Installers who put solar panels on farm buildings, workshops and larger houses need a three-phase PV string inverter that hangs on an outside wall. It turns the direct current of four panel strings into grid current. Roof halves often face different ways, so the strings must be tracked in two independent pairs. One person lifts the unit onto the wall, and two may not be on site. It then stands in rain, dust and summer heat for years, mostly unattended.

The strings arrive on standard 4 mm PV plugs. The grid side is 230/400 V, 50 Hz, behind a 40 A breaker, with 6 mm² cores. Several units are chained by ready-made RJ45 cables, 5 to 6.5 mm thick, with boots up to 13.5 x 13 mm. The owner also wants wireless monitoring that can be replaced by hand. The wall takes 6 mm screws.

| Need | Target or limit |
|---|---|
| Rated output | 20 kW |
| Each string | up to 14 A and 1,000 V |
| Loss at full output | at most 600 W |
| Full output | up to 40 °C in shade |
| Weather protection | IP65 with all cables connected |
| Size on the wall, with everything plugged in but cables | at most 560 wide, 570 high, 205 mm deep |
| Mass with wall mount | target 20 kg, limit 25 kg |
| Wall mount | bears three times the unit's weight besides the unit (IEC 62109-1) |
| Disconnecting the strings | by hand, at the unit, under load |
| Parts that wear out | changed on the wall, weather seal unbroken |
| Volume | 20,000 a year |
| Works cost | at most €650 |

## Design

Twenty kilowatts into 400 V is 20,000 / (1.73 x 400) = 29 A a phase. Two strings side by side bring 28 A to each tracker, so I build the DC path for 32 A. I choose parts for 1,100 V, which leaves a tenth over the brief's 1,000 V. The hard part is losing some 500 W from a box that must be sealed and that one person can lift.

**Getting the heat out of a sealed box**

I budget the loss first. Twelve bridge transistors at 17 W make 204 W, two boost transistors at 50 W make 100 W, and two boost diodes at 26 W make 52 W. That is 356 W from semiconductors. The chokes add about 110 W and the rest about 35 W.

If the chokes sit inside, the sealed room has to lose 145 W through its skin. Cover face and tub sides offer about 0.35 m². At 8 W/m²K that is 145 / (8 x 0.35) = 52 K, or 92 °C around the capacitors on a 40 °C day. With the chokes outside, 35 W gives 12 K. So the chokes go into finned boxes on the tub's back, potted in heat-conducting silicone, and the heat sink sits between them.

I would like a sink without fans, as fans wear. The sink is 206 x 260 mm with 17 fins 67 high, about 0.59 m² of fin. Still air at 5 W/m²K and a 50 K rise need 356 / (5 x 50) = 1.42 m², 2.4 times as much. Base and fins would grow from 3.3 to 7.9 kg, which uses up the 25 kg limit, and the sink would leave no room for the choke boxes. Two 80 mm fans blowing up through the fins should give about 20 W/m²K, hence roughly 30 K. I take the fans and make them easy to change. The fin gaps are 8 mm at the root, because the air carries dust.

The fans sit on a tray under the sink, outside the seal. A folded sheet shroud closes the backs of the fin channels over the lower 122 mm and carries the tray. Four screws and one plug free tray and fans together. A third fan to stir the air inside would wear out behind the seal, so I leave it out. If the still air passes heat to the walls no better than they pass it on outside, 4 W/m²K remain. Then 35 / (4 x 0.35) = 25 K makes 65 °C around the capacitors on a 40 °C day. Film capacitors for 85 °C are usual. Sink and choke boxes warm the tub's floor besides; how much is still to be worked out.

**Chokes, switches and cost**

A two-level bridge needs six transistors instead of twelve. For the same ripple, though, its output chokes need about twice the inductance, and the chokes in their boxes are already the heaviest group. I choose a three-level T-type bridge. Silicon carbide throughout would lower the loss, but the 600 W limit does not demand it and the cost aim speaks against it. The bridge gets IGBTs. Only the boost stages, which switch at 40 kHz, get silicon carbide.

The boost choke has 40 turns on a powder core of 59 x 35 x 39 mm. With a permeability of 60 that gives about 0.39 mH unloaded. Three 2 mm wires in hand make 9.4 mm², so 32 A means 3.4 A/mm². The output chokes have 48 turns on a core 50 high.

For the DC link, electrolytic capacitors are smaller and cheaper. They also dry out, and they would sit behind the seal. I use four film capacitors of 110 µF and 600 V, two in series twice over. With 5% tolerance, 1,100 V puts at most 578 V on one. They cost mass.

**Live metal against earthed metal**

The power devices lie on their backs under the board and reach the sink through windows in the tub's floor. They need insulation for 1,100 V that still conducts. A soft pad of 0.3 mm at 2 W/mK costs a 50 W device about 22 K over its 16 x 21 mm. Alumina 1 mm thick at 24 W/mK costs 6 K. I take alumina, one unpierced plate under each row, standing out at least 7 mm round the cases. Spring clips press the cases down. Their screws pass through 7 mm holes in the board, so the soldered power stage lifts out whole.

**The housing**

A folded steel tub of 1.5 mm sheet weighs about 3.7 kg in floor and walls alone. Die-cast A380 with 2.5 mm walls comes to 2.1 kg on the same count and brings the 21 board bosses with it. At 20,000 a year the dies pay, so tub, cover and both choke boxes are die-cast. That asks for 1 to 1.5° draft on the walls, a slide for the holes in the tub's bottom wall, and milling of the pads and seal land. The cover's eight screws enter from behind, so none pierces the weather face. Its foam seal is pressed from 4 to 2.7 mm. Sink and choke boxes seal on rubber frames in 1.5 mm grooves, metal to metal.

The sink is a sawn extrusion, milled and tapped. Shroud, tray, bracket, clips and terminals are stamped. Knob, port parts, frames and radio housing are moulded. Gaskets are die-cut. I buy the DC switch, connectors, fans, vent, capacitors, relays and sensors. The RJ45 cables run through screwed hoods that end in cable glands wide enough for the boots. The radio is a plug-in stick with a hand nut.

**Hanging it**

Four shoulder studs in the sink's rails meet a bent stainless bracket on three 6 mm wall screws. The upper two drop into hooks, the lower two lean on the ears' edges. One screw locks the left ear. The right ear has 3 mm of play, so the sink can vary in width and grow as it warms.

I count about 21 kg, or 207 N, plus three times that, 620 N: 827 N in all. The centre of mass lies about 62 mm in front of the studs and the pairs are 48 mm apart, so tipping adds 827 x 62 / 48 = 1,070 N across the upper pair. The studs hold this only if they are screwed tight onto their shoulders. Each upper stud takes half the resultant of both forces, 676 N. At the right ear this acts 4.5 mm from the rail, or 7 mm with a sink 2.5 mm narrow, and then tilts the stud with 4.7 Nm. So the studs go in with thread-locking adhesive and a torque of 2 Nm, which presses each shoulder on with about 2,000 N. At the shoulder's radius of 3.8 mm that holds up to 7.6 Nm, to be proved in the load test. It starts to lift at about 2.7 Nm, though, so bending in the stud's 4 mm neck must be calculated first.

**Order of assembly**

The chokes are wound, set in their cradles and potted. Vent, sockets and switch go into the tub, then choke boxes and sink from behind. The insulating sheet and the ports follow, then the tested power stage, its clip screws, the leads and the small boards. Shroud and fan tray come next, then the cover. On site the bracket goes up, the unit is hung and locked, and the stick is plugged in.

**Check against the brief**

- Output 20 kW: rated for it; to be tested. The grid socket takes 40 A; whether its plug takes 6 mm² cores is to be checked.
- Strings: met. The path is rated 1,100 V and 32 A a tracker against 1,000 V and 28 A. Each pair has its own boost stage.
- Loss: about 500 W estimated; to be tested.
- Full output at 40 °C: to be tested, the choke boxes above all, as they have no fan of their own. At 8 W/m²K the output box's 62 W on about 0.09 m² give 86 K, so it needs larger fins or the fans' air, unless a sum shows that the tub takes enough.
- IP65: to be tested.
- Size: met, at 503 x 513 x 183 mm with the radio stick, against 560 x 570 x 205.
- Mass: the 20 kg target is missed. The pieces add up to about 21 kg, through the output chokes and film capacitors. The 25 kg limit is met. Losing the extra kilo means smaller output chokes, which the model below doesn't have, and more ripple: will 21 kg do for the buyer?
- Wall mount: to be tested, studs and bracket together.
- Disconnecting by hand: met, with a four-pole switch for 1,100 V and 50 A, against 28 A a pole, and a quarter turn.
- Wear parts: met for the fans. The only two are outdoors and come off with their tray. The varistors age with surges behind the seal: they must plug in from outside, or be shown to outlast the unit. A test at full output and 40 °C must show whether the room, without a fan, needs better heat paths to the tub.
- Bus cables: met; a 14 mm square opening passes the boot of 13.5 x 13 mm.
- Radio changed by hand: met; the stick's nut needs no tool.
- Volume: the dies and moulds suit 20,000 a year.
- Cost: not costed. The IGBT bridge, the sawn sink and the bought connectors serve it. All parts must be priced against the €650.

Some further weak spots remain. The gate drivers have no fault line to the control board, so it must see a short through the current sensors. These sit in the chokes' leads, so they miss a short across a bridge leg, which can burst a transistor. So I choose drivers that sense that short and switch off by themselves, which makes them dearer. There is no separate grid-side choke. I estimate that a strong surge arriving with the link above 1,040 V could exceed the semiconductors' 1,200 V. All three need testing. The surge also calls for varistors that clamp lower, or a link kept below 1,040 V.

design.py (build123d, millimetres) builds the pieces and their assembly, and ends with product, the parts list, where each made piece names the folder of its shop programs. Its other words: bodies: what moves as one, the first standing still; joins: how the copies of a body hold; joints: a tree, each at 0 in the pose drawn; holds_by: the pair that keeps a setting, or hand, or load; couples: gears, screws, belts and cables; order: each copy with the way it comes from, and how far; show: about six seconds of the product at work; stands: false if it is held, hung or bolted down; mounted: what a wall, door or bench holds; comes_out: pulls right out; yearly: how many are made in a year; spec: the ratings, loads, sizes and flows of such a product; drives: what moves each axis; tools: tool points with their payload; harnesses: wires and cables with their ends, holds and runs, cut to length. Part 1 of 5:

FILE: design.py
"""Three-phase PV string inverter, 20 kW, two trackers, IP65, hung on a wall.

Housings and boards are laid out as seen from the front: X to the right and Y up from the cover's middle,
Z toward the viewer. A depth is measured from the cover's face toward the wall.
Fittings of the underside have Z outward from the tub's bottom wall and Y toward the front.
"""
from math import atan2, copysign, cos, degrees, radians, sin, tan

from build123d import *


WIDTH, HEIGHT, DEPTH = 503, 435, 183
HANGING_HEIGHT = 295  # the cover's middle above the stick's end
WALL, DRAFT, BOSS_DRAFT, ROOT_R, MILLING_STOCK = 2.5, 1.5, 3, 1, 0.5  # die castings
PLASTIC_WALL, PLASTIC_DRAFT, PLASTIC_R = 2, 1, 0.6  # mouldings
GASKET, GASKET_GAP = 1.5, 1.2  # flat seals of the fittings, squeezed by a fifth
REAR_GASKET, REAR_GROOVE, GASKET_W, GASKET_GROOVE_W = 2, 1.5, 5, 8  # squeezed by a quarter in grooves milled with the pads
O_RING, O_RING_GAP, O_RING_GROOVE_W, O_RING_RIB_T = 2, 1.5, 2.8, 1.4  # face seals of switch and ports, squeezed by a quarter
THREAD_PITCH = {3: 0.5, 4: 0.7, 5: 0.8}
CLEARANCE = {3: 3.4, 4: 4.5, 5: 5.5, 6: 6.6}
TAPPING_PILOT = 2.3
LIVE_GAP = 4.5  # through air to earthed metal in the sealed room, for 1100 V
# Blind threads, as size and depth
COVER_THREAD, EARTH_THREAD, BOARD_THREAD, BOX_THREAD = (5, 9.3), (5, 9.3), (3, 7), (4, 8.5)
CLIP_THREAD, SINK_THREAD, SHROUD_THREAD = (3, 7), (4, 6.5), (4, 8)

# Cover
CORNER_R, SKIRT_DEPTH, SKIRT_DRAFT = 26, 35, 1
BEVEL_W, BEVEL_ANGLE, BEVEL_BLEND_R, EDGE_ROUND = 16, 20, 25, 1
RELIEF_DEPTH, RELIEF_FLAT, RELIEF_L = 22, 112, 160  # finger reliefs in the side skirts
GROOVE_X, GROOVE_W, GROOVE_DEPTH = 96.5, 4, 0.8
LAMP_Y, LAMP_PITCH, WINDOW_W, WINDOW_H = -92, 40, 3.2, 13
INSERT_TOP, INSERT_H, INSERT_TOP_W, INSERT_FLARE, INSERT_R = -119, 89.5, 44.5, 11.5, 4.5
INSERT_T, INSERT_SUNK, INSERT_PLAY = 1.5, 1, 0.3
NOTCH_H, NOTCH_R, NOTCH_CHAMFER = 6, 5, 1.5
EASE_FROM, EASE_RUN, EASE_H = -120, 30, 4  # chamfer of the lower edge, left of the notch
SEAL_W, SEAL_T, SEAL_GROOVE_W, SEAL_RIB_T, SEAL_RIB_DEPTH = 6, 4, 7.6, 2.2, 9
COVER_RIBS_X, COVER_RIBS_Y, COVER_RIB_T, COVER_RIB_H = (-150, -50, 50, 150), (-105, 0, 105), 1.6, 3
COVER_BOSS_D, COVER_EARTH, LIGHT_PIPE_L, WINDOW_SUNK, WINDOW_T = 11.5, (186, -80), 9.5, 0.5, 0.75

# Tub
TUB_W, TUB_H, TUB_R = 458, 390, 18  # outside, at the flange
TONGUE_DEPTH, LIP_DEPTH, FLANGE_FRONT, FLANGE_BACK, FLOOR_DEPTH, TUB_BACK = 7.2, 11, 15, 18, 93, 96
FLANGE_GAP, LIP_T, SEAL_LAND_W, TUB_EDGE_R, DRAIN_X = 4, 2, 3.6, 5, 180
GUSSET_ROOT, GUSSET_TIP, GUSSET_DEPTH, GUSSETS_X = 3.4, 1.6, 42, (-120, -13, 131)
SIDE_GUSSET, TOP_GUSSET = 22, 7.5  # reach on the floor, from the wall's outside
NICHE_X, NICHE_W, NICHE_H, NICHE_R = 60.5, 145, 21, 5  # sets the ports back, so that their hoods end behind the cover
COVER_SCREW_OUT, COVER_SCREW_HOLE = 10, 6.2  # from the tub's wall; wide for the casting's shrinkage
LOWER_SCREW_X = -13  # its key passes between the string sockets and the ports
ROW_Y, ROW_PITCH = 48, 84  # a row of transistors and a choke for each phase or tracker
FLOOR_WINDOW_PLAY, FLOOR_WINDOW_R, LEAD_SLOT, PAD_MARGIN = 0.75, 3, (20, 44), 1.3
BOARD_BOSS_D, EARTH_BOSS_D, EARTH_BOSS_H = 7.5, 11.5, 12
INNER_EARTHS = [(203, y) for y in (-112, -86)]  # of the grid's earth wire and of the cover's
TAB_W, TAB_T, TAB_TIP = 6.3, 0.8, 16  # flat tab to IEC 61210
FAN_SOCKET_AT, FAN_SOCKET_L, FAN_SOCKET_TAIL = (0, -152), 9, 9
TIE_Y, TIE_DEPTH, TIE_MOUNT_W, TIE_MOUNT_H, FEED_WIRE_D = -105, 73, 19, 4.5, 5.5

# Underside: places from the left and depths
VENT_X, SWITCH_X, PV_X, PV_PITCH, PORT_PITCH, GRID_X, EARTH_X = -198, -152, -66, 24, 42, 165, 203
FITTING_DEPTH, PV_PLUS_DEPTH, PV_MINUS_DEPTH, PORT_DEPTH, EARTH_DEPTH = 60, 50, 75, 53.5, 49
EARTH_EAR_T, EARTH_EAR_H, EARTH_EAR_DRAFT, EARTH_NUT_AF, WASHER_T = 5, 16, 1, 8, 1
M12_HOLE, PV_SHOULDER, PV_TAIL = 12.3, 5, 13
SWITCH_W, SWITCH_BOX_L, DECK_L, DECKS, SWITCH_NECK_D, SWITCH_NECK_L = 46, 28, 11, 4, 16, 9
SWITCH_TERMINAL_Y, SWITCH_NECK_FLAT, SWITCH_RING_BORE, SWITCH_TURN = 12, 14.4, 19, 90
SHAFT_D, SHAFT_SQUARE, SHAFT_TOP = 8, 6, 19
KNOB_D, KNOB_FOOT, KNOB_DECK, KNOB_TOP, KNOB_BAR_W = 42, 1, 12, 24, 12
TICK_L, TICK_W, TICK_DEPTH = 5, 1.6, 0.4  # off and on, beside the knob
GRID_FLANGE, GRID_FLANGE_T, GRID_SCREWS, GRID_BARREL_D, GRID_BARREL_L, GRID_PIN_R = 50, 3, 36, 32, 21, 10
GRID_HOLE, GRID_THREAD_L, GRID_INSERT_D = 38, 7.5, 6
COLLAR_D, COLLAR_BORE, COLLAR_L, COLLAR_PITCH, COLLAR_HOLE, COLLAR_NUT = 25, 20.4, 12, 1.5, 25.5, (30, 3.5)
JACK_COLLAR_L = 9.5  # ends short of an RJ45 plug's latch
PORT_PLATE, PORT_BOARD, PORT_BOARD_Z, PORT_RING_BORE = (124, 40), (114, 34), -8.5, 27
CAP_D, CAP_FOOT, CAP_RIBS, CAP_RIB_W, CAP_TURNS, CAP_SEAL_BORE = 29, 4, 12, 1.8, 8, 20
GLAND_SEAT, GLAND_END, GLAND_BORE, GLAND_NUT_DEPTH = 40, 46, 15.5, 8.5  # a booted RJ45 plug, 35 long, ends 10 before the seat
HOOD_FOOT_D, HOOD_RIBS, HOOD_RIB_T, BOOT_PASS = 25.8, 6, 1.6, 14  # a boot of 13.5 x 13 passes the square in the gland's bore
GLAND_SEAL_D, GLAND_SEAL_L, GLAND_SQUEEZE, BUS_CABLE_D = 20, 9, 1.2, 6

# Radio stick
STICK_TOP, STICK_FLARE, STICK_FLARE_END, STICK_END = 23, 44, 52, 121.5
STICK_MOUTH_W, STICK_FLARE_W, STICK_W, STICK_END_W = 44, 43.5, 41, 38.5
STICK_T, STICK_END_T, STICK_CROWN_R, STICK_EDGE_R, STICK_END_R = 26, 22, 180, 1.2, 3.5
NECK_D, NECK_BORE, NECK_FLANGE_D = 20, 16.4, 23.2
STICK_STOP, KEY_W, KEY_H, KEY_TOP, KEY_PLAY = 1, 2, 1.5, 11.3, 0.1  # shoulder and key in the stick's collar
WELD_RIDGE_W, WELD_RIDGE_H = 0.6, 0.4  # energy directors of the two ultrasonic welds
RADIO_W, RADIO_TONGUE_W, RADIO_FROM, RADIO_SHOULDER, RADIO_T = 30, 14.4, 12.9, 28, 1
SPIGOT_L, STICK_RIB_T, FORK_W, FORK_L, FORK_PITCH, RADIO_PLAY = 2.5, 1.2, 6, 2, 24, 0.4
USB_W, USB_T, USB_PLUG_L, USB_SOCKET_L, USB_ENGAGED, USB_SPARE = 12, 4.5, 18.8, 15, 9, 0.4
USB_OPENING, USB_TONGUE, USB_SHELL_T = (12.5, 5.12), (11.1, 1.84), 0.3  # USB 2.0 series A receptacle
USB_CONTACTS, USB_TABS, USB_PEGS, USB_TAB_IN = (-3.5, -1, 1, 3.5), 11.7, 4.5, 1  # USB-A

# Heat sink, fans and wall bracket
SINK_W, SINK_L, SINK_BASE = 206, 260, 10
FINS, FIN_PITCH, FIN_H, FIN_ROOT, FIN_TIP = 17, 10.6, 67, 2.6, 2
SIDE_FIN_T, RAIL_W, RAIL_H, RAIL_GAP = 4, 8, 20, 2
SINK_SCREW_X, LOWER_SINK_SCREW_X, SINK_SCREW_END = 89, 87, 114
DOWEL_D, DOWEL_L, DOWEL_SUNK, DOWEL_REAMED, DOWEL_DRILL, DOWEL_PRESS, DOWEL_PLAY = 4, 8, 5.2, 6, (3.8, 7), 0.03, 0.1
FAN_SIZE, FAN_T, FAN_HOLES, FAN_BORE, FAN_HUB_D, FAN_X, FAN_DEPTH = 80, 25, 71.5, 76, 34, 52, 137
GUARD_WIRE, GROMMET_D, GROMMET_DEPTH, TRAY_BORE = 1.6, 10, 150, 74
SHROUD_T, SHROUD_W, SHROUD_TOP, SHROUD_SLOT_L, SHROUD_SCREWS_Y, SHEET_CORNER_R = 1.5, 212, 40, 7, (-68, 28), 3
CHEEK_GAP, CHEEK_FOOT_W, CHEEK_FOOT_FROM = 0.5, 16, 6
TRAY_Y, TRAY_SCREW_X, TRAY_SCREW_DEPTHS, TRAY_NOTCH = -122, 112, (114, 160), (20, 8)
BRACKET_T, BRACKET_TOP, BRACKET_H, BRACKET_WINDOW, WALL_SLOT_L = 3, 178, 100, (140, 48), 12
EAR_L, EAR_NECK, EAR_PLAY, EAR_FUNNEL = 38, 27, 3, 2.5
WALL_HOLES = ((-81, 150), (81, 150), (0, 90))  # the upper two near the ears, with a head of 12 clear of the sink's rails
HANGER_Y, REST_Y, HANGER_DEPTH, HANGER_D, HANGER_PLAY, HANGER_LIFT = 134, 86, 164.5, 8, 0.4, 12
LOCK_Y, LOCK_DEPTH = 171, 170  # the locking screw passes behind the boost chokes' box and above its fins
HANGER_SHANK, HANGER_SHOULDER, HANGER_HEAD_D, HANGER_H, HANGER_KEY, HANGER_RELIEF = 8, 8.5, 12, 12, 4, (4, 1.2)

# Chokes and flyback transformer
CHOKE_X, CHOKE_LEAD_X = 162, 21
CORE_D, CORE_BORE, BOOST_CORE_H, OUTPUT_CORE_H = 59, 35, 39, 50
WINDING_D, WINDING_EYE, WINDING_BUILD, WINDING_R, WINDING_GAP = 69, 17, 9, 6.5, 4  # four layers at the eye build 8.65 on each end
CRADLE_T, CRADLE_H, CRADLE_ARM_W, CRADLE_PLAY, CRADLE_PIN_D = 2, 26, 14, 0.1, 8
TROUGH_W, POTTING_LEVEL = 75, LIVE_GAP + 2  # the width is at the floor
BOX_FLANGE_W, BOX_FLANGE_T, BOX_SCREW_R, BOX_BOSS_D, BOX_BOSS_H = 112, 3, 43.5, 9.5, 13
BOX_FINS, BOX_FIN_PITCH, BOX_FIN_T, BOX_DEPTH = 7, 10, 3, 84
DC_RING, AC_RING, RING_H = (30, 20), (45, 30), 15  # cores of the common-mode chokes: outside and bore
CASE_T, CASE_PLAY, CASE_R, PARTITION_T = 1, 0.2, 1.6, 1.3
FILTER_WIRE, FILTER_BUILD, FILTER_GAP, FILTER_BASE_T, BARRIER_T = 2.8, 3.2, 4, 2.5, 1.8
E_W, E_L, E_LEG, E_WINDOW, E_GAP = 25, 12.55, 7.2, 17.9, 0.6  # the flyback's core, E 25/13/7 to IEC 63093-8
FLYBACK_H, BOBBIN_TUBE, BOBBIN_R, BOBBIN_L, BOBBIN_FLANGE, BOBBIN_T, BOBBIN_LEAN = 12, 9.6, 1.2, 15.4, 17.2, 1, 0.1
PIN_RAIL, PIN_RAIL_H, STAND_OFF, BOBBIN_PIN_D, BOBBIN_PIN_L = (5.6, 30), 4, 1.5, 1, 8
PRIMARY_BUILD, TAPE_BUILD, SECONDARY_BUILD, LEAD_FAN = 1.5, 0.5, 1.4, 0.45

# Boards
BOARD_W, BOARD_TOP, BOARD_BOTTOM, BOARD_NOTCH = 340, 182, -130, (-18, -112)
BOARD_TAB = (28, 122, -153)  # left, right and lower edge of the part that carries the grid's surge protection
BOARD_T, BOARD_DEPTH, SMALL_BOARD_T, BOARD_HOLE = 2, 85, 1.6, CLEARANCE[3]
KEY_HOLE = 7  # over each clip screw: it passes the screw and its key
HOT_BOSS, CHOKE_BOSS, ARRESTER_BOSSES = (-25, 132), (-158, 176), ((-160, -60), (35, -148))
BOARD_SCREWS = (CHOKE_BOSS, (40, 176), (165, 177), HOT_BOSS, (100, 104), (158, 102),
                (-158, 96), (-158, 12), (-25, 48), (100, 20), (158, 18), (-12, -125), (158, -124), *ARRESTER_BOSSES)
CONTROL_AT, CONTROL_SIZE, CONTROL_MIDDLE, CONTROL_SPACER = (-50, -61), (122, 90), (11, 0), 40
CONTROL_HOLES = ((-28, -28), (-27, -9), (28, -28), (26, 28))
LAMP_BOARD_SIZE, LAMP_HOLES, LAMP_SPACER = (24, 100), (22, -31), 65
DEVICE_PITCH, BRIDGE_MIDDLE, BOOST_MIDDLE, REVERSE_AT, REVERSE_TURN = 25, 37.5, -62.5, (-69, -30), -90
DEVICE_W, DEVICE_L, DEVICE_T, DEVICE_HOLE, DEVICE_HOLE_IN, DEVICE_Y = 16, 21, 5, 3.6, 6, 8  # TO-247
LEAD_W, LEAD_T, LEAD_PITCH, LEAD_REACH, LEAD_HOLE = 1.3, 0.7, 5.45, 20, 1.8
ALUMINA_L, ALUMINA_T, ALUMINA_MARGIN = 38, 1, 7  # from a case over the plate's edge to the sink it is 8, for 1100 V
FRAME_L, FRAME_H, FRAME_RIM, FRAME_PEG, FRAME_PEG_Y, PEG_HOLE = 45.5, 2.6, 1.2, (3, 2.5), -20, (3.5, 3)
PLATE_PLAY, CASE_POCKET_PLAY, COMB_W, COMB_T, COMB_TOP, LEAD_PASS = 0.3, 0.1, 3.2, 1.6, 8, 1.8
YOKE_Y, KEEPER_Y, KEEPER_W, FRAME_FLOAT = -5, 5, 16.2, 0.2
PILOT_D, PILOT_TOP, PILOT_AT = 3.5, 18, (-49.5, 8)
CLIP_T, CLIP_R, CLIP_TAIL, CLIP_SCREW_Y, FINGER_ROOT_W, FINGER_TIP_W = 0.8, 4, 32, 27, 16, 6
CLIP_TONGUE_W, CLIP_EYE, CLIP_PIN_D, CLIP_PIN_Y = 6, 2.8, 2.4, 21
CLIP_ROOT, CLIP_RISE, CLIP_TOE, CLIP_SLOPES, CLIP_FREE = 9, 8.5, 1.5, (0, 25, -10, 20), 11  # flat lengths, and angles to the floor
FILM_T, FILM_MARGIN = 0.5, 4
TERMINAL_W, TERMINAL_L, TERMINAL_H, TERMINAL_T, TERMINAL_R, TERMINAL_LEG, TERMINAL_LEG_PITCH = 14, 12, 9, 1.2, 1.2, 2, 6
CLINCH_D, CLINCH_H, CLINCH_HOLE, CLINCH_SHANK, RING_LUG_T = {4: 7.9}, {4: 2}, {4: 5.4}, 0.9, 1
TERMINAL_X, TERMINAL_SPREAD, SENSOR_X = 150, 12, 126
FILTER_RISE, INPUT_CAPACITOR_X, FILTER_CAPACITOR_X, RELAY_X, RELAY_RISE = 36, -134, 137, (100, 67), 39
LINK_X, LINK_RISE, LINK_SIZE = (-44, 15), 48.5, (57.5, 35, 65)
INPUT_Y, INPUT_SPREAD, DC_VARISTOR_X, DC_VARISTOR_PITCH, DC_FILTER_X = (-35, -85), 9, -133, 25, -105
GRID_VARISTOR_AT, GRID_VARISTOR_PITCH, STAR_VARISTOR_AT, ARRESTER_OFF = (72, -143), 14, (-118, -60), 13
OUTPUT_Y, LEAKAGE_X, AC_FILTER_X, FLYBACK_AT, FUSE_AT = -100, 8, 55, (-20, 166), (-95, 167.5)
GRID_TERMINAL_X, GRID_TERMINAL_Y, GRID_TERMINAL_PITCH = 118, -93, 18
RIBBON_Y = -39  # both headers, from the control board's origin
PIN_L = 3.5


def in_row(count, y):
    """The places of a row of power devices, about its middle."""
    return [((k - (count - 1) / 2) * DEVICE_PITCH, y) for k in range(count)]


def on_seat(seat, spots):
    """Where spots of a row's seat lie, seen from the front."""
    return [tuple(round(v, 3) for v in (seat * Pos(spot)).position)[:2] for spot in spots]


def plate_width(count):
    return (count - 1) * DEVICE_PITCH + DEVICE_W + 2 * ALUMINA_MARGIN


def frame_width(count):
    return plate_width(count) + 2 * (PLATE_PLAY + FRAME_RIM)


def frame_pegs(count):
    return [(s * (count - 0.5) * DEVICE_PITCH / 2, FRAME_PEG_Y) for s in (-1, 1)]


# Sizes that follow from these
BEVEL_DEPTH = BEVEL_W * tan(radians(BEVEL_ANGLE))
RECESS_DEPTH = INSERT_SUNK + INSERT_T
SEAL_DEPTH = RECESS_DEPTH + 2
SEAL_LINE = (TUB_W - 1, TUB_H - 1, TUB_R - 0.5)
EARTH_GRIP = EARTH_EAR_T - (2 * (EARTH_DEPTH - FLANGE_BACK) - EARTH_NUT_AF) * tan(radians(EARTH_EAR_DRAFT))
NOTCH_Y = NOTCH_H - HEIGHT / 2
LAMPS_Y = [LAMP_Y + k * LAMP_PITCH for k in (1, 0, -1)]
ROWS = [ROW_Y + k * ROW_PITCH for k in (1, 0, -1)]
TRACKER_ROWS = ROWS[:2]
BETWEEN_ROWS = [y - ROW_PITCH / 2 for y in TRACKER_ROWS]
BOOST_BOX, OUTPUT_BOX = (-CHOKE_X, BETWEEN_ROWS[0]), (CHOKE_X, ROW_Y)
CHOKES = [(-1, y) for y in TRACKER_ROWS] + [(1, y) for y in ROWS]  # side and height
BOOST_CHOKES, OUTPUT_CHOKES = (len(TRACKER_ROWS), BOOST_CORE_H), (len(ROWS), OUTPUT_CORE_H)  # of a box: how many, and their cores' height
CASE_H = RING_H / 2 + CASE_T
RING_Z = FILTER_BASE_T + FILTER_BUILD + CASE_H
PIN_RAIL_TOP = STAND_OFF + PIN_RAIL_H - FLYBACK_H
SINK_H = DEPTH - BRACKET_T - RAIL_GAP - TUB_BACK
SINK_GASKET_LINE = (SINK_W - 2 * GASKET_W, SINK_L - 2 * GASKET_W, 8)
SINK_SCREWS = [(x, ROW_Y + SINK_SCREW_END) for x in (-SINK_SCREW_X, HOT_BOSS[0], SINK_SCREW_X)]
SINK_SCREWS += [(k * LOWER_SINK_SCREW_X, ROW_Y - SINK_SCREW_END) for k in (-1, 0, 1)]
SINK_SCREWS += [(s * SINK_SCREW_X, y) for y in BETWEEN_ROWS for s in (-1, 1)]
SINK_DOWELS = [(s * BRIDGE_MIDDLE, ROW_Y + s * SINK_SCREW_END) for s in (-1, 1)]
HANGERS = [(side, y) for side in (-1, 1) for y in (HANGER_Y, REST_Y)]  # side and height
RAIL_THREADS = [*((side, y, HANGER_DEPTH) for side, y in HANGERS), (-1, LOCK_Y, LOCK_DEPTH)]
SHROUD_SCREWS = [(side * (SINK_W - RAIL_W) / 2, y) for side in (-1, 1) for y in SHROUD_SCREWS_Y]
TRAY_SCREWS = [(side * TRAY_SCREW_X, depth) for side in (-1, 1) for depth in TRAY_SCREW_DEPTHS]
CORNER_SCREW_OUT = (TUB_R + COVER_SCREW_OUT) * cos(radians(45)) - TUB_R
COVER_SCREWS = [(i * (TUB_W / 2 + CORNER_SCREW_OUT), j * (TUB_H / 2 + CORNER_SCREW_OUT)) for i in (-1, 1) for j in (-1, 1)]
COVER_SCREWS += [(i * (TUB_W / 2 + COVER_SCREW_OUT), j * (TUB_H / 2 + COVER_SCREW_OUT)) for i, j in ((-1, 0), (1, 0), (0, 1))]
COVER_SCREWS += [(LOWER_SCREW_X, -TUB_H / 2 - COVER_SCREW_OUT)]
BRIDGE_SEATS, BOOST_SEATS = [Pos(BRIDGE_MIDDLE, y) for y in ROWS], [Pos(BOOST_MIDDLE, y) for y in TRACKER_ROWS]
REVERSE_SEAT = Pos(REVERSE_AT) * Rot(0, 0, REVERSE_TURN)
PAIR_SEATS = [*BOOST_SEATS, REVERSE_SEAT]
SEATS = [(seat, 4) for seat in BRIDGE_SEATS] + [(seat, 2) for seat in PAIR_SEATS]  # a row's place on the sink, and its devices
BRIDGE_X = [BRIDGE_MIDDLE + x for x, _ in in_row(4, 0)]
BOOST_SWITCH_X, BOOST_DIODE_X = (BOOST_MIDDLE + x for x, _ in in_row(2, 0))
BRIDGE_SWITCHES = [(x, y + DEVICE_Y) for y in ROWS for x in BRIDGE_X]
BOOST_SWITCHES = [(BOOST_SWITCH_X, y + DEVICE_Y) for y in TRACKER_ROWS]
BOOST_DIODES = [(BOOST_DIODE_X, y + DEVICE_Y) for y in TRACKER_ROWS]
REVERSE_DIODES = on_seat(REVERSE_SEAT, in_row(2, DEVICE_Y))
DEVICES = BRIDGE_SWITCHES + BOOST_SWITCHES + BOOST_DIODES
ALUMINA_Y = DEVICE_Y + DEVICE_HOLE_IN + ALUMINA_MARGIN - ALUMINA_L / 2
YOKE_SOLE, YOKE_TOP = ALUMINA_T + DEVICE_T + FRAME_FLOAT, TUB_BACK - BOARD_DEPTH - FRAME_FLOAT
CLIP_SEATS = [seat * Pos(s * DEVICE_PITCH, 0) for seat in BRIDGE_SEATS for s in (-1, 1)] + PAIR_SEATS
CLIP_SCREWS = [spot for seat in CLIP_SEATS for spot in on_seat(seat, in_row(2, CLIP_SCREW_Y))]
FRAME_PEGS = [spot for seat, count in SEATS for spot in on_seat(seat, frame_pegs(count))]
PILOTS = [spot for seat in BRIDGE_SEATS for spot in on_seat(seat, [PILOT_AT])]
CONTROL_POSTS = [(CONTROL_AT[0] + x, CONTROL_AT[1] + y) for x, y in CONTROL_HOLES]
LAMP_POSTS = [(GROOVE_X, LAMP_Y + y) for y in LAMP_HOLES]
BOARD_BOSSES = [*BOARD_SCREWS, *CONTROL_POSTS, *LAMP_POSTS]
CHOKE_TERMINALS = [(side * TERMINAL_X, y + s * TERMINAL_SPREAD) for side, y in CHOKES for s in (1, -1)]
INPUT_TERMINALS = [(-TERMINAL_X, y + s * INPUT_SPREAD) for y in INPUT_Y for s in (1, -1)]
GRID_TERMINALS = [(GRID_TERMINAL_X, GRID_TERMINAL_Y + (1.5 - k) * GRID_TERMINAL_PITCH) for k in range(4)]
TERMINALS = CHOKE_TERMINALS + INPUT_TERMINALS + GRID_TERMINALS
LINK_CAPACITORS = [(x, y + LINK_RISE) for y in ROWS[1:] for x in LINK_X]
INPUT_CAPACITORS = [(INPUT_CAPACITOR_X, y + FILTER_RISE) for y in TRACKER_ROWS]
FILTER_CAPACITORS = [(FILTER_CAPACITOR_X, y + FILTER_RISE) for y in ROWS]
RELAYS = [(x, y + RELAY_RISE) for y in ROWS for x in RELAY_X]
SENSORS = [(side * SENSOR_X, y + TERMINAL_SPREAD) for side, y in CHOKES]
DC_VARISTORS = [(DC_VARISTOR_X, y + s * DC_VARISTOR_PITCH / 2) for y in INPUT_Y for s in (1, -1)]
GRID_VARISTORS = [(GRID_VARISTOR_AT[0] + k * GRID_VARISTOR_PITCH, GRID_VARISTOR_AT[1]) for k in range(4)]
ARRESTERS = [(x + ARRESTER_OFF, y) for x, y in ARRESTER_BOSSES]
DC_FILTERS = [(DC_FILTER_X, y) for y in INPUT_Y]
PV_XS = [PV_X + (k - 1.5) * PV_PITCH for k in range(4)]
PORT_X = GROOVE_X - PORT_PITCH
RJ45_XS = (PORT_X - PORT_PITCH, PORT_X)
COLLAR_XS = (*RJ45_XS, GROOVE_X)
GRID_SCREW_SPOTS = [(i * GRID_SCREWS / 2, j * GRID_SCREWS / 2) for i in (-1, 1) for j in (-1, 1)]
GRID_POLES = {name: (GRID_PIN_R * cos(radians(a)), GRID_PIN_R * sin(radians(a)))
              for name, a in zip(("L1", "L2", "L3", "N", "PE"), range(18, 360, 72))}
FAN_SCREW_SPOTS = [(i * FAN_HOLES / 2, j * FAN_HOLES / 2) for i in (-1, 1) for j in (-1, 1)]
INNER_SEAT = -WALL - GASKET_GAP  # where the grid socket bears on its gasket
RING_SEAT, RING_SHOULDER = -WALL - O_RING_GAP, -WALL - PLASTIC_R
PORT_RIM_Z = RING_SEAT - PLASTIC_WALL - 3
NECK_FLANGE_Z = COLLAR_L + GASKET_GAP
NUT_SHOULDER = NECK_FLANGE_Z + PLASTIC_WALL
CAP_SEAT, GLAND_NUT_CEILING = JACK_COLLAR_L + GASKET_GAP, CAP_FOOT + GLAND_NUT_DEPTH
GLAND_THREAD_FROM = GLAND_END - GLAND_NUT_DEPTH - 1
GLAND_NUT_Z = GLAND_SEAT + GLAND_SEAL_L - GLAND_SQUEEZE - GLAND_NUT_CEILING
USB_TIP = PORT_BOARD_Z + USB_SOCKET_L - USB_ENGAGED + USB_SPARE
RADIO_TAB_Y = USB_TIP + USB_PLUG_L - USB_TAB_IN - RADIO_FROM
SHROUD_BACK, SHROUD_REACH = TUB_BACK + SINK_H + SHROUD_T, SINK_H + SHROUD_T - CHEEK_GAP
CHEEK_H = ROW_Y - SINK_L / 2 - CHEEK_GAP - TRAY_Y
BRACKET_W = SINK_W + EAR_PLAY + 2 * BRACKET_T

# Leads of the large parts on the boards: x, y and the hole's diameter
DEVICE_PINS = [(k * LEAD_PITCH, -LEAD_REACH, LEAD_HOLE) for k in (-1, 0, 1)]
REVERSE_PINS = [(*on_seat(Rot(0, 0, REVERSE_TURN), [(x, y)])[0], d) for x, y, d in DEVICE_PINS]
TERMINAL_PINS = [(i * (TERMINAL_W - TERMINAL_T) / 2, j * TERMINAL_LEG_PITCH / 2, 2.6) for i in (-1, 1) for j in (-1, 1)]
LINK_PINS = [(i * 26.25, j * 10.15, 1.5) for i in (-1, 1) for j in (-1, 1)]
INPUT_PINS, FILTER_PINS = [(s * 13.75, 0, 1.2) for s in (-1, 1)], [(s * 18.75, 0, 1.4) for s in (-1, 1)]
RELAY_PINS = [(11, 0, 3), (-1, 0, 3), (-12, 6, 1.2), (-12, -6, 1.2)]
SENSOR_PINS = [(s * 7.5, -5, 3) for s in (-1, 1)] + [((k - 1.5) * 2.54, 6, 1) for k in range(4)]
VARISTOR_PINS, ARRESTER_PINS = [(0, s * 5, 1.3) for s in (1, -1)], [(s * 5, 0, 1.2) for s in (-1, 1)]
STAR_VARISTOR_PINS, FUSE_PINS = [(y, x, d) for x, y, d in VARISTOR_PINS], [(s * 16, 0, 2) for s in (-1, 1)]
# Start and finish of each winding of a common-mode choke. All run clockwise round the ring, so that the load's fluxes cancel.
DC_FILTER_PINS = [(12 * s * j, 10 * j, 3) for j in (1, -1) for s in (-1, 1)]  # plus and minus
AC_FILTER_PINS = [(22 * i + 9 * s * j, 22 * j - 9 * s * i, 3) for i, j in ((0, 1), (1, 0), (-1, 0), (0, -1)) for s in (-1, 1)]  # L1, L2, L3 and N
LEAKAGE_PINS = [(i * 10, y, 3) for y in (15, 5, -5, -15) for i in (-1, 1)] + [((k - 1.5) * 2.54, -24.5, 1) for k in range(4)]
# Drain, link and the switcher's own winding stand 10 apart; the rows differ, so that the transformer fits one way round only.
FLYBACK_PINS = [(x, y, 1.2) for x, row in ((-11, (12, 2, -8, -12)), (11, (12, 7, -7, -12))) for y in row]
RJ45_PINS = [((3.5 - k) * 1.27, -2.8 - k % 2 * 2.54, 0.9) for k in range(8)]
RJ45_PEGS = [(s * 5.7, 3.5, 3.2) for s in (-1, 1)]
USB_SOCKET_PINS = [(x, 1.4, 0.9) for x in USB_CONTACTS] + [(s * 5.7, -1.4, 1.8) for s in (-1, 1)]
SOLDERED = [(DEVICES, DEVICE_PINS), (REVERSE_DIODES, REVERSE_PINS), (TERMINALS, TERMINAL_PINS), (LINK_CAPACITORS, LINK_PINS),
            (INPUT_CAPACITORS, INPUT_PINS), (FILTER_CAPACITORS, FILTER_PINS), (RELAYS, RELAY_PINS), (SENSORS, SENSOR_PINS),
            (DC_VARISTORS + GRID_VARISTORS, VARISTOR_PINS), (ARRESTERS, ARRESTER_PINS), (DC_FILTERS, DC_FILTER_PINS), ([FUSE_AT], FUSE_PINS),
            ([(AC_FILTER_X, OUTPUT_Y)], AC_FILTER_PINS), ([(LEAKAGE_X, OUTPUT_Y)], LEAKAGE_PINS), ([FLYBACK_AT], FLYBACK_PINS),
            ([STAR_VARISTOR_AT], STAR_VARISTOR_PINS)]

UP = (Align.CENTER, Align.CENTER, Align.MIN)
DOWN = (Align.CENTER, Align.CENTER, Align.MAX)
CUT = Mode.SUBTRACT
FLIP = Rot(180, 0, 0)
FRONT = Pos(0, 0, HANGING_HEIGHT) * Rot(90, 0, 0)


# Places

def at(x, y, depth):
    """A place behind the cover's face, with Z toward the front."""
    return FRONT * Pos(x, y, -depth)


def on_board(x, y):
    return at(x, y, BOARD_DEPTH - BOARD_T)


def bottom_wall(x, depth):
    """A place on the outside of the tub's bottom wall, which leans by its draft."""
    return Pos(x, -TUB_H / 2, -FLANGE_BACK) * Rot(90 + DRAFT, 0, 0) * Pos(0, FLANGE_BACK - depth, 0)


def left_wall(y, depth):
    """A place on the inside of the tub's left wall, with Z inward."""
    return at(WALL - TUB_W / 2, y, FLANGE_BACK) * Rot(0, 90 - DRAFT, 0) * Pos(depth - FLANGE_BACK, 0, 0)


def under(x, depth, out=0):
    return FRONT * bottom_wall(x, depth) * Pos(0, 0, out)


def port(x, out=0):
    """A place on a port's axis, from the roof of the niche."""
    return under(x, PORT_DEPTH, out - NICHE_H)


def earth_ear():
    """The bolt's seat on the right flank of the earth ear, with Z outward."""
    return Pos(EARTH_X + EARTH_GRIP / 2, -(TUB_H + EARTH_EAR_H) / 2, -EARTH_DEPTH) * Rot(0, 90 + EARTH_EAR_DRAFT, 0)


def sink_side(side, y, out=0, depth=HANGER_DEPTH):
    """A place on the heat sink's left or right rail, with Z outward."""
    return at(side * (SINK_W / 2 + out), y, depth) * Rot(0, side * 90, 0)


def on_tray(x, depth):
    """A place on the fan tray, with Z up."""
    return at(x, TRAY_Y, depth) * Rot(-90, 0, 0)


SINK_FACE = at(0, 0, TUB_BACK)
SWITCH, GRID = under(SWITCH_X, FITTING_DEPTH), under(GRID_X, FITTING_DEPTH)
PORTS, STICK = port(PORT_X), port(GROOVE_X)
OUTER_EARTH, FAN_SOCKET = FRONT * earth_ear(), at(*FAN_SOCKET_AT, FLOOR_DEPTH) * FLIP
GRID_EARTH, BOND_EARTH = (at(x, y, FLOOR_DEPTH - EARTH_BOSS_H) for x, y in INNER_EARTHS)
COVER_TAB = at(*COVER_EARTH, FLANGE_FRONT + WASHER_T) * Rot(0, 180, 0)
FANS = [on_tray(s * FAN_X, FAN_DEPTH) for s in (-1, 1)]
FLYBACK = on_board(*FLYBACK_AT) * Pos(0, 0, FLYBACK_H)
CONTROL = on_board(*CONTROL_AT) * Pos(0, 0, CONTROL_SPACER)
LAMP_BOARD = on_board(GROOVE_X, LAMP_Y) * Pos(0, 0, LAMP_SPACER)
PORT_BOARD_BACK = PORTS * Pos(0, 0, PORT_BOARD_Z - SMALL_BOARD_T)


# Features that many pieces share

def rounded(w, h, r, grow=0):
    """A rounded rectangle, slot or circle, grown all round."""
    w, h, r = w + 2 * grow, h + 2 * grow, max(r + grow, 0.2)
    with BuildSketch() as sketch:
        if 2 * r < min(w, h) - 0.01:
            RectangleRounded(w, h, r)
        elif w == h:
            Circle(w / 2)
        else:
            SlotOverall(max(w, h), min(w, h), rotation=90 * (h > w))
    return sketch.sketch


def flatted(d, across_flats, play=0):
    """A circle with two flats."""
    with BuildSketch() as sketch:
        Circle((d + play) / 2)
        Rectangle(2 * d, across_flats + play, mode=Mode.INTERSECT)
    return sketch.sketch


def tapered(sketch, z0, z1, slope=0):
    """A sketch extruded from z0 to z1, narrowing by the slope on its way."""
    with BuildPart() as block:
        extrude(Pos(0, 0, z0) * sketch, amount=abs(z1 - z0), dir=(0, 0, z1 - z0))
        if slope:
            draft(block.faces().filter_by(Plane.XY, reverse=True), Plane((0, 0, z0), z_dir=(0, 0, z1 - z0)), slope)
    return block.part


def drafted(w, h, r, z0, z1, slope=0, grow=0):
    """A rounded block from z0 to z1."""
    return tapered(rounded(w, h, r, grow), z0, z1, slope)


def band(w, h, r, width, z0, z1, slope=0):
    """A closed rib, groove or gasket along a rounded rectangle."""
    with BuildSketch() as loop:
        add(rounded(w, h, r, width / 2))
        add(rounded(w, h, r, -width / 2), mode=CUT)
    return tapered(loop.sketch, z0, z1, slope)


def turned(*profile):
    """A body of revolution about Z through the corners (radius, z); a third size rounds a corner."""
    with BuildPart() as body:
        with BuildSketch(Plane.XZ) as section:
            Polygon(*[corner[:2] for corner in profile], align=None)
            for radius, z, r in (corner for corner in profile if corner[2:]):
                fillet(section.vertices().sort_by_distance((radius, z))[0], r)
        revolve(axis=Axis.Z)
    return body.part


def blunt(body, z, r):
    """The body with its edges at the height z rounded."""
    return body.fillet(r, body.edges().filter_by_position(Axis.Z, z - 0.01, z + 0.01))


def post(d, z0, z1, slope=0):
    """A round pin or bore from z0 to z1."""
    return turned((0, z0), (d / 2, z0), (d / 2 - abs(z1 - z0) * tan(radians(slope)), z1), (0, z1))


def boss(d, z0, z1, slope=BOSS_DRAFT, r=ROOT_R):
    """A round boss that stands on a wall at z0, with a radius at its foot."""
    rim, sunk = d / 2 + r + 0.1, z0 - copysign(0.3, z1 - z0)
    return turned((0, sunk), (rim, sunk), (rim, z0), (d / 2, z0, r), (d / 2 - abs(z1 - z0) * tan(radians(slope)), z1), (0, z1))


def drilled_hole(d, depth):
    """A hole down from z = 0, with the drill's point."""
    return turned((0, 0), (d / 2, 0), (d / 2, -depth), (0, -depth - d / 2 / tan(radians(59))))


def blind_hole(d, depth, drill_d, drilled):
    """A tapped or reamed hole down from z = 0, with the drill's run-out and point."""
    core = drill_d / 2
    return turned((0, 0), (d / 2, 0), (d / 2, -depth), (core, -depth), (core, -drilled), (0, -drilled - core / tan(radians(59))))


def tapped(d, depth):
    return blind_hole(d, depth, d - THREAD_PITCH[d], depth + 2 * THREAD_PITCH[d])


def cored(d, depth, top=0):
    """The tapered hole that a die's pin, 2.5 across at least, leaves for such a thread."""
    pin = max(d - THREAD_PITCH[d] - 0.5, 2.5)
    return post(pin, top, -min(depth + 2 * THREAD_PITCH[d], 3 * pin - top), DRAFT)


def hexagon(across_flats, z0, z1):
    with BuildPart() as body:
        with BuildSketch(Plane.XY.offset(z0)):
            RegularPolygon(across_flats / 2, 6, major_radius=False)
        extrude(amount=z1 - z0)
    return body.part


def toroid(d, bore, h, r):
    """A ring about Z, centred on the origin, with rounded edges."""
    with BuildPart() as ring:
        with BuildSketch(Plane.XZ):
            with Locations(((d + bore) / 4, 0)):
                RectangleRounded((d - bore) / 2, h, r)
        revolve(axis=Axis.Z)
    return ring.part


def leads(pins, top=1):
    """The round leads of a part that stands on a board."""
    return [Pos(x, y) * post(hole - 0.2, -PIN_L, top) for x, y, hole in pins]


# Cover

def cover_outline(depth, side_in=0, top_in=0):
    """The cover's outline at a depth. The side bevels run out round the corners, which makes these elliptic."""
    lean = (SKIRT_DEPTH - depth) * tan(radians(SKIRT_DRAFT))
    x, y = WIDTH / 2 - CORNER_R, HEIGHT / 2 - CORNER_R
    rx, ry = CORNER_R - lean - side_in, CORNER_R - lean - top_in
    with BuildSketch(Plane.XY.offset(-depth)) as sketch:
        with BuildLine():
            corners = []
            for i, j in ((1, 1), (-1, 1), (-1, -1), (1, -1)):
                points = [(i * (x + rx), j * y), (i * (x + rx), j * (y + ry)), (i * x, j * (y + ry))]
                corners.append(Bezier(*points[::i * j], weights=[1, cos(radians(45)), 1]))
            for a, b in zip(corners, corners[1:] + corners[:1]):
                Line(a @ 1, b @ 0)
        make_face()
    return sketch.sketch


def insert_half_width(y):
    return INSERT_TOP_W / 2 + (INSERT_TOP - y) * tan(radians(INSERT_FLARE))


def insert_outline(depth, grow=0, bottom=INSERT_TOP - INSERT_H):
    """The insert's trapezoid about the groove's line."""
    top, bottom = INSERT_TOP + grow, bottom - grow
    upper, lower = insert_half_width(top) + grow, insert_half_width(bottom) + grow
    with BuildSketch(Plane.XY.offset(-depth)) as sketch:
        Polygon((-lower, bottom), (lower, bottom), (upper, top), (-upper, top), align=None)
        fillet(sketch.vertices().group_by(Axis.Y)[-1], INSERT_R + grow)
        fillet(sketch.vertices().group_by(Axis.Y)[0], 0.5)
    return sketch.sketch


def notch_outline(depth, grow=0):
    """The notch in the lower edge, which carries on the insert's flanks."""
    grow += (SKIRT_DEPTH - depth) * tan(radians(SKIRT_DRAFT))
    top, edge = NOTCH_Y + grow, grow - HEIGHT / 2 - 0.3
    upper, lower = insert_half_width(NOTCH_Y) + grow + 0.5, insert_half_width(-HEIGHT / 2) + grow + 0.5
    right = [(lower + 12, edge - 12), (lower + 12, edge), (lower, edge), (upper, top)]
    with BuildSketch(Plane.XY.offset(-depth)) as sketch:
        Polygon(*right, *[(-x, y) for x, y in reversed(right)], align=None)
        fillet(sketch.vertices().group_by(Axis.Y)[1].sort_by(Axis.X)[1:3], NOTCH_R)
        fillet(sketch.vertices().group_by(Axis.Y)[-1], 1)
    return sketch.sketch


def eased_edge(grow=0):
    """What the chamfer takes off the lower edge: it runs in gently at the left and ends in the notch."""
    edge = SKIRT_DEPTH * tan(radians(SKIRT_DRAFT)) - HEIGHT / 2 + grow
    top, full = edge + EASE_H, EASE_FROM + EASE_RUN
    with BuildPart() as wedge:
        with BuildSketch():
            with BuildLine():
                Spline((EASE_FROM, edge), (full, top), tangents=((1, 0), (1, 0)))
                Polyline((full, top), (GROOVE_X, top), (GROOVE_X, edge - 6), (EASE_FROM, edge - 6), (EASE_FROM, edge))
            make_face()
        extrude(amount=14, dir=(0, -1, -1), both=True)
    return wedge.part


def seal_frame():
    """The outside of the seal's channel, with a lug for each screw boss and a radius at its foot"""
    lug_r = COVER_BOSS_D / 2 + ROOT_R
    with BuildSketch() as outline:
        add(rounded(*SEAL_LINE, SEAL_GROOVE_W / 2 + SEAL_RIB_T))
        with Locations(*COVER_SCREWS):
            Circle(lug_r)
        fillet([v for v in outline.vertices() if any(abs(v.distance_to(spot) - lug_r) < 0.01 for spot in COVER_SCREWS)], 2 * ROOT_R)
    with BuildPart() as frame:
        add(drafted(*SEAL_LINE, -WALL, 0, grow=2 * COVER_BOSS_D))
        add(tapered(outline.sketch, -WALL, -SEAL_RIB_DEPTH, BOSS_DRAFT))
        fillet(frame.faces().filter_by(Plane.XY).sort_by(Axis.Z)[1].inner_wires()[0].edges(), ROOT_R)
    return frame.part


def insert_seat():
    """The wall behind the insert's recess"""
    with BuildPart() as seat:
        loft([Pos(GROOVE_X, 0) * insert_outline(depth, grow, -HEIGHT / 2) for depth, grow in ((2, 3 * WALL), (SEAL_DEPTH, WALL))], ruled=True)
    return seat.part

def cover_fields():
    """The hollow inside the seal's channel: pockets between the ribs and beside the insert's seat"""
    inset, ribs = -SEAL_GROOVE_W / 2 - SEAL_RIB_T, WALL + COVER_RIB_H
    with BuildSketch() as pockets:
        Rectangle(*[side + 2 * (inset - ROOT_R) for side in SEAL_LINE[:2]])
        with Locations(*[(x, 0) for x in COVER_RIBS_X]):
            Rectangle(COVER_RIB_T, HEIGHT, mode=CUT)
        with Locations(*[(0, y) for y in COVER_RIBS_Y]):
            Rectangle(WIDTH, COVER_RIB_T, mode=CUT)
        fillet(pockets.vertices(), 2 * ROOT_R)
        add(rounded(*SEAL_LINE, inset - ROOT_R), mode=Mode.INTERSECT)
    with BuildPart() as fields:
        add(blunt(drafted(*SEAL_LINE, -ribs, -SEAL_RIB_DEPTH - 1, -BOSS_DRAFT, inset + 0.2), -ribs, ROOT_R))
        add([blunt(tapered(pocket, -ribs, -WALL, 2 * BOSS_DRAFT), -WALL, ROOT_R) for pocket in pockets.faces()])
        add(insert_seat(), mode=CUT)
    return fields.part


def cover_room():
    """The hollow between the skirt and the seal's channel, and behind them"""
    skirt = WALL + 0.2
    cove = [(BEVEL_DEPTH + 3 - 1.5 * cos(a), 1.5 * (1 - sin(a))) for a in map(radians, (BEVEL_ANGLE, 42, 64, 86))]
    cove = [cover_outline(depth, skirt + inset, skirt + inset / 8) for depth, inset in cove]
    with BuildPart() as room:
        loft([cover_outline(WALL, BEVEL_W + 0.5, WALL + 0.5), cove[0]], ruled=True)
        fillet(room.edges().group_by(Axis.Z)[-1], ROOT_R)
        loft(cove)
        loft([cove[-1], cover_outline(SKIRT_DEPTH + 1, WALL - 0.3, WALL - 0.3)], ruled=True)
        loft([Pos(GROOVE_X, 0) * notch_outline(0, WALL + 0.2), Pos(GROOVE_X, 0) * notch_outline(SKIRT_DEPTH + 2, WALL - 0.4)],
             ruled=True, mode=CUT)
        add([eased_edge(WALL / cos(radians(45))), seal_frame(), insert_seat()], mode=CUT)
    return room.part


def finger_reliefs():
    """What the two reliefs take off the skirt's rear edge."""
    with BuildPart() as reliefs:
        with BuildSketch(Plane.YZ):
            with BuildLine():
                for s in (-1, 1):
                    Spline((s * RELIEF_FLAT / 2, -RELIEF_DEPTH), (s * RELIEF_L / 2, -SKIRT_DEPTH - 0.2), tangents=((s, 0), (s, -0.1)))
                Line((-RELIEF_FLAT / 2, -RELIEF_DEPTH), (RELIEF_FLAT / 2, -RELIEF_DEPTH))
                Line((-RELIEF_L / 2, -SKIRT_DEPTH - 0.2), (RELIEF_L / 2, -SKIRT_DEPTH - 0.2))
            make_face()
        extrude(amount=WIDTH, both=True)
    return reliefs.part


def cover_casting():
    """The cover as it leaves the die."""
    blend_from = BEVEL_W + BEVEL_BLEND_R * tan(radians(BEVEL_ANGLE / 2))
    blend = [(radians(BEVEL_ANGLE * k / 3), EDGE_ROUND * (1 - k / 3)) for k in range(4)]
    blend = [cover_outline(BEVEL_BLEND_R * (1 - cos(a)), blend_from - BEVEL_BLEND_R * sin(a), top_in) for a, top_in in blend]
    with BuildPart() as cover:
        # Face, side bevels and skirt
        loft(blend)
        loft([blend[-1], cover_outline(BEVEL_DEPTH), cover_outline(SKIRT_DEPTH)], ruled=True)
        loft([Pos(GROOVE_X, 0) * notch_outline(depth) for depth in (-1, SKIRT_DEPTH + 1)], ruled=True, mode=CUT)
        add(eased_edge(), mode=CUT)
        add(finger_reliefs(), mode=CUT)
        # Recess and seat of the insert, with a chamfered lip over the notch
        loft([Pos(GROOVE_X, 0) * insert_outline(depth, grow, NOTCH_Y) for depth, grow in ((-0.5, 1.1), (INSERT_SUNK, 0.6))],
             ruled=True, mode=CUT)
        loft([Pos(GROOVE_X, 0) * insert_outline(depth, grow) for depth, grow in ((0, INSERT_PLAY + 0.2), (RECESS_DEPTH, INSERT_PLAY))],
             ruled=True, mode=CUT)
        with BuildSketch(Plane.YZ.offset(GROOVE_X)):
            with Locations((NOTCH_Y + 0.5, -INSERT_SUNK)):
                Polygon((NOTCH_CHAMFER + 1, 1), (-1, 1), (-1, -NOTCH_CHAMFER - 1), align=None)
        extrude(amount=insert_half_width(NOTCH_Y), both=True, mode=CUT)
        # Groove and lamp windows
        with BuildSketch(Plane.XZ.offset(-INSERT_TOP)):
            with Locations((GROOVE_X, 0)):
                Trapezoid(GROOVE_W + 0.2, 2 * GROOVE_DEPTH, 80, rotation=180)
        extrude(amount=-HEIGHT, mode=CUT)
        with Locations(*[(GROOVE_X, y) for y in LAMPS_Y]):
            add(drafted(WINDOW_W, WINDOW_H, 0.6, 0, -SEAL_DEPTH - 0.5, -BOSS_DRAFT, 0.05), mode=CUT)
        # Hollow, seal groove, screw bosses and ribs
        add(cover_room(), mode=CUT)
        with Locations(*COVER_SCREWS):
            add(boss(COVER_BOSS_D - 1, -SEAL_RIB_DEPTH, -FLANGE_FRONT, DRAFT))
            add(Pos(0, 0, -FLANGE_FRONT) * FLIP * cored(*COVER_THREAD), mode=CUT)
        add([blunt(band(*SEAL_LINE, SEAL_GROOVE_W, -SEAL_DEPTH, -SEAL_RIB_DEPTH - 1, -BOSS_DRAFT), -SEAL_DEPTH, 0.8), cover_fields()], mode=CUT)
        with Locations(COVER_EARTH):
            add(boss(COVER_BOSS_D, -WALL, -FLANGE_FRONT) - Pos(0, 0, -FLANGE_FRONT) * FLIP * cored(*COVER_THREAD))
    return cover.part


def make_cover():
    with BuildPart() as cover:
        add(cover_casting())
        with Locations(*[Pos(x, y, -FLANGE_FRONT) * FLIP for x, y in (*COVER_SCREWS, COVER_EARTH)]):
            add(tapped(*COVER_THREAD), mode=CUT)
    return cover.part


def make_insert():
    """Smoked plate that the fault lamp shines through."""
    with BuildPart() as insert:
        loft([Pos(0, -INSERT_TOP) * insert_outline(depth, grow) for depth, grow in ((0, 0.05), (-INSERT_T, 0))], ruled=True)
    return insert.part


def make_lamp_window():
    """Smoked face on a clear light guide. It is half as thick as the insert, and passes about 70% of the light."""
    with BuildPart() as window:
        with BuildSketch():
            RectangleRounded(WINDOW_W, WINDOW_H, 0.6)
        extrude(amount=WINDOW_T)
    return window.part


def make_light_guide():
    with BuildPart() as guide:
        add(drafted(WINDOW_W, WINDOW_H, 0.6, 0, WALL - WINDOW_SUNK - WINDOW_T, PLASTIC_DRAFT))
        # Bonding flange and pipe to the lamp
        add(drafted(WINDOW_W, WINDOW_H, 0.6, 0, -1.5, PLASTIC_DRAFT, 3))
        fillet(guide.faces().filter_by(Plane.XY).sort_by(Axis.Z)[1].inner_wires()[0].edges(), 0.3)
        add(drafted(WINDOW_W, WINDOW_H - 3, 1, -1.5, -LIGHT_PIPE_L, PLASTIC_DRAFT))
        fillet(guide.faces().filter_by(Plane.XY).sort_by(Axis.Z)[1].inner_wires()[0].edges(), PLASTIC_R)
    return guide.part


def make_cover_seal():
    """Endless frame of closed-cell foam that the tub's land presses in by a third"""
    with BuildPart() as seal:
        add(band(*SEAL_LINE, SEAL_W, 0, -SEAL_T))
    return seal.part


# Tub

def box_line(chokes, width):
    """The slot-shaped outline of that width round a row of chokes."""
    return width, (chokes - 1) * ROW_PITCH + width, width / 2


def box_screws(chokes):
    slant, end = BOX_SCREW_R * cos(radians(45)), (chokes - 1) * ROW_PITCH / 2
    return ([(i * slant, j * (end + slant)) for i in (-1, 1) for j in (-1, 1)]
            + [(i * BOX_SCREW_R, (k + 0.5) * ROW_PITCH - end) for i in (-1, 1) for k in range(chokes - 1)])


PADS = [((0, ROW_Y), SINK_GASKET_LINE), (BOOST_BOX, box_line(2, BOX_FLANGE_W - 2 * GASKET_W)),  # middle and gasket's line
        (OUTPUT_BOX, box_line(3, BOX_FLANGE_W - 2 * GASKET_W))]
BOX_SCREWS = [(x + dx, y + dy) for (x, y), chokes in ((BOOST_BOX, 2), (OUTPUT_BOX, 3)) for dx, dy in box_screws(chokes)]
FLOOR_WINDOWS = [(seat, frame_width(count) + 2 * FLOOR_WINDOW_PLAY, FRAME_L + 2 * FLOOR_WINDOW_PLAY, FLOOR_WINDOW_R)  # place, sizes and radius
                 for seat, count in SEATS]
WINDOWS = FLOOR_WINDOWS + [(Pos(side * (CHOKE_X + CHOKE_LEAD_X), y), *LEAD_SLOT, LEAD_SLOT[0] / 2) for side, y in CHOKES]
WALL_BORES = [  # x, depth and diameter
    (VENT_X, FITTING_DEPTH, M12_HOLE),
    *[(x, depth, M12_HOLE) for x in PV_XS for depth in (PV_PLUS_DEPTH, PV_MINUS_DEPTH)],
    (GRID_X, FITTING_DEPTH, GRID_HOLE), *[(GRID_X + x, FITTING_DEPTH + y, CLEARANCE[4]) for x, y in GRID_SCREW_SPOTS]]


def flange_outline(inset):
    """The tub's flange follows the cover's skirt, notch and all, and so locates the cover."""
    gap = FLANGE_GAP + inset
    upper = insert_half_width(NOTCH_Y) + gap + 2
    x, y, lower = WIDTH / 2 - gap, HEIGHT / 2 - gap, upper + 2 * NOTCH_H
    with BuildSketch() as sketch:
        Polygon((x, -y), (x, y), (-x, y), (-x, -y), (GROOVE_X - lower, -y), (GROOVE_X - upper, NOTCH_H - y),
                (GROOVE_X + upper, NOTCH_H - y), (GROOVE_X + lower, -y), align=None)
        fillet(sketch.vertices().sort_by(Axis.X)[2:-2], NOTCH_R)
        columns = sketch.vertices().group_by(Axis.X)
        fillet(columns[0] + columns[-1], CORNER_R - gap)
    return sketch.sketch


def tub_body(inset, front, back):
    """The tub's outside, or with an inset its room."""
    with BuildPart() as body:
        add(drafted(TUB_W, TUB_H, TUB_R, -front, -back, DRAFT, (FLANGE_BACK - front) * tan(radians(DRAFT)) - inset))
        fillet(body.edges().group_by(Axis.Z)[0], TUB_EDGE_R - inset)
    return body.part


def niche(front, grow=0):
    """The ports' niche in the bottom wall, which is open to the back. Its cheeks brace that wall as the gussets do the others."""
    grow += (front - FLANGE_BACK) * tan(radians(DRAFT))
    return Pos(NICHE_X, -TUB_H / 2) * drafted(NICHE_W, 2 * NICHE_H / cos(radians(DRAFT)), NICHE_R, -front, -TUB_BACK, -DRAFT, grow)


def tub_outside():
    with BuildPart() as outside:
        add(tub_body(0, FLANGE_BACK, FLOOR_DEPTH + WALL))
        add(niche(FLANGE_FRONT), mode=CUT)
        fillet(outside.edges(Select.NEW).filter_by(lambda edge: edge.center().Z < -FLANGE_BACK - 1), WALL + ROOT_R)
    return outside.part
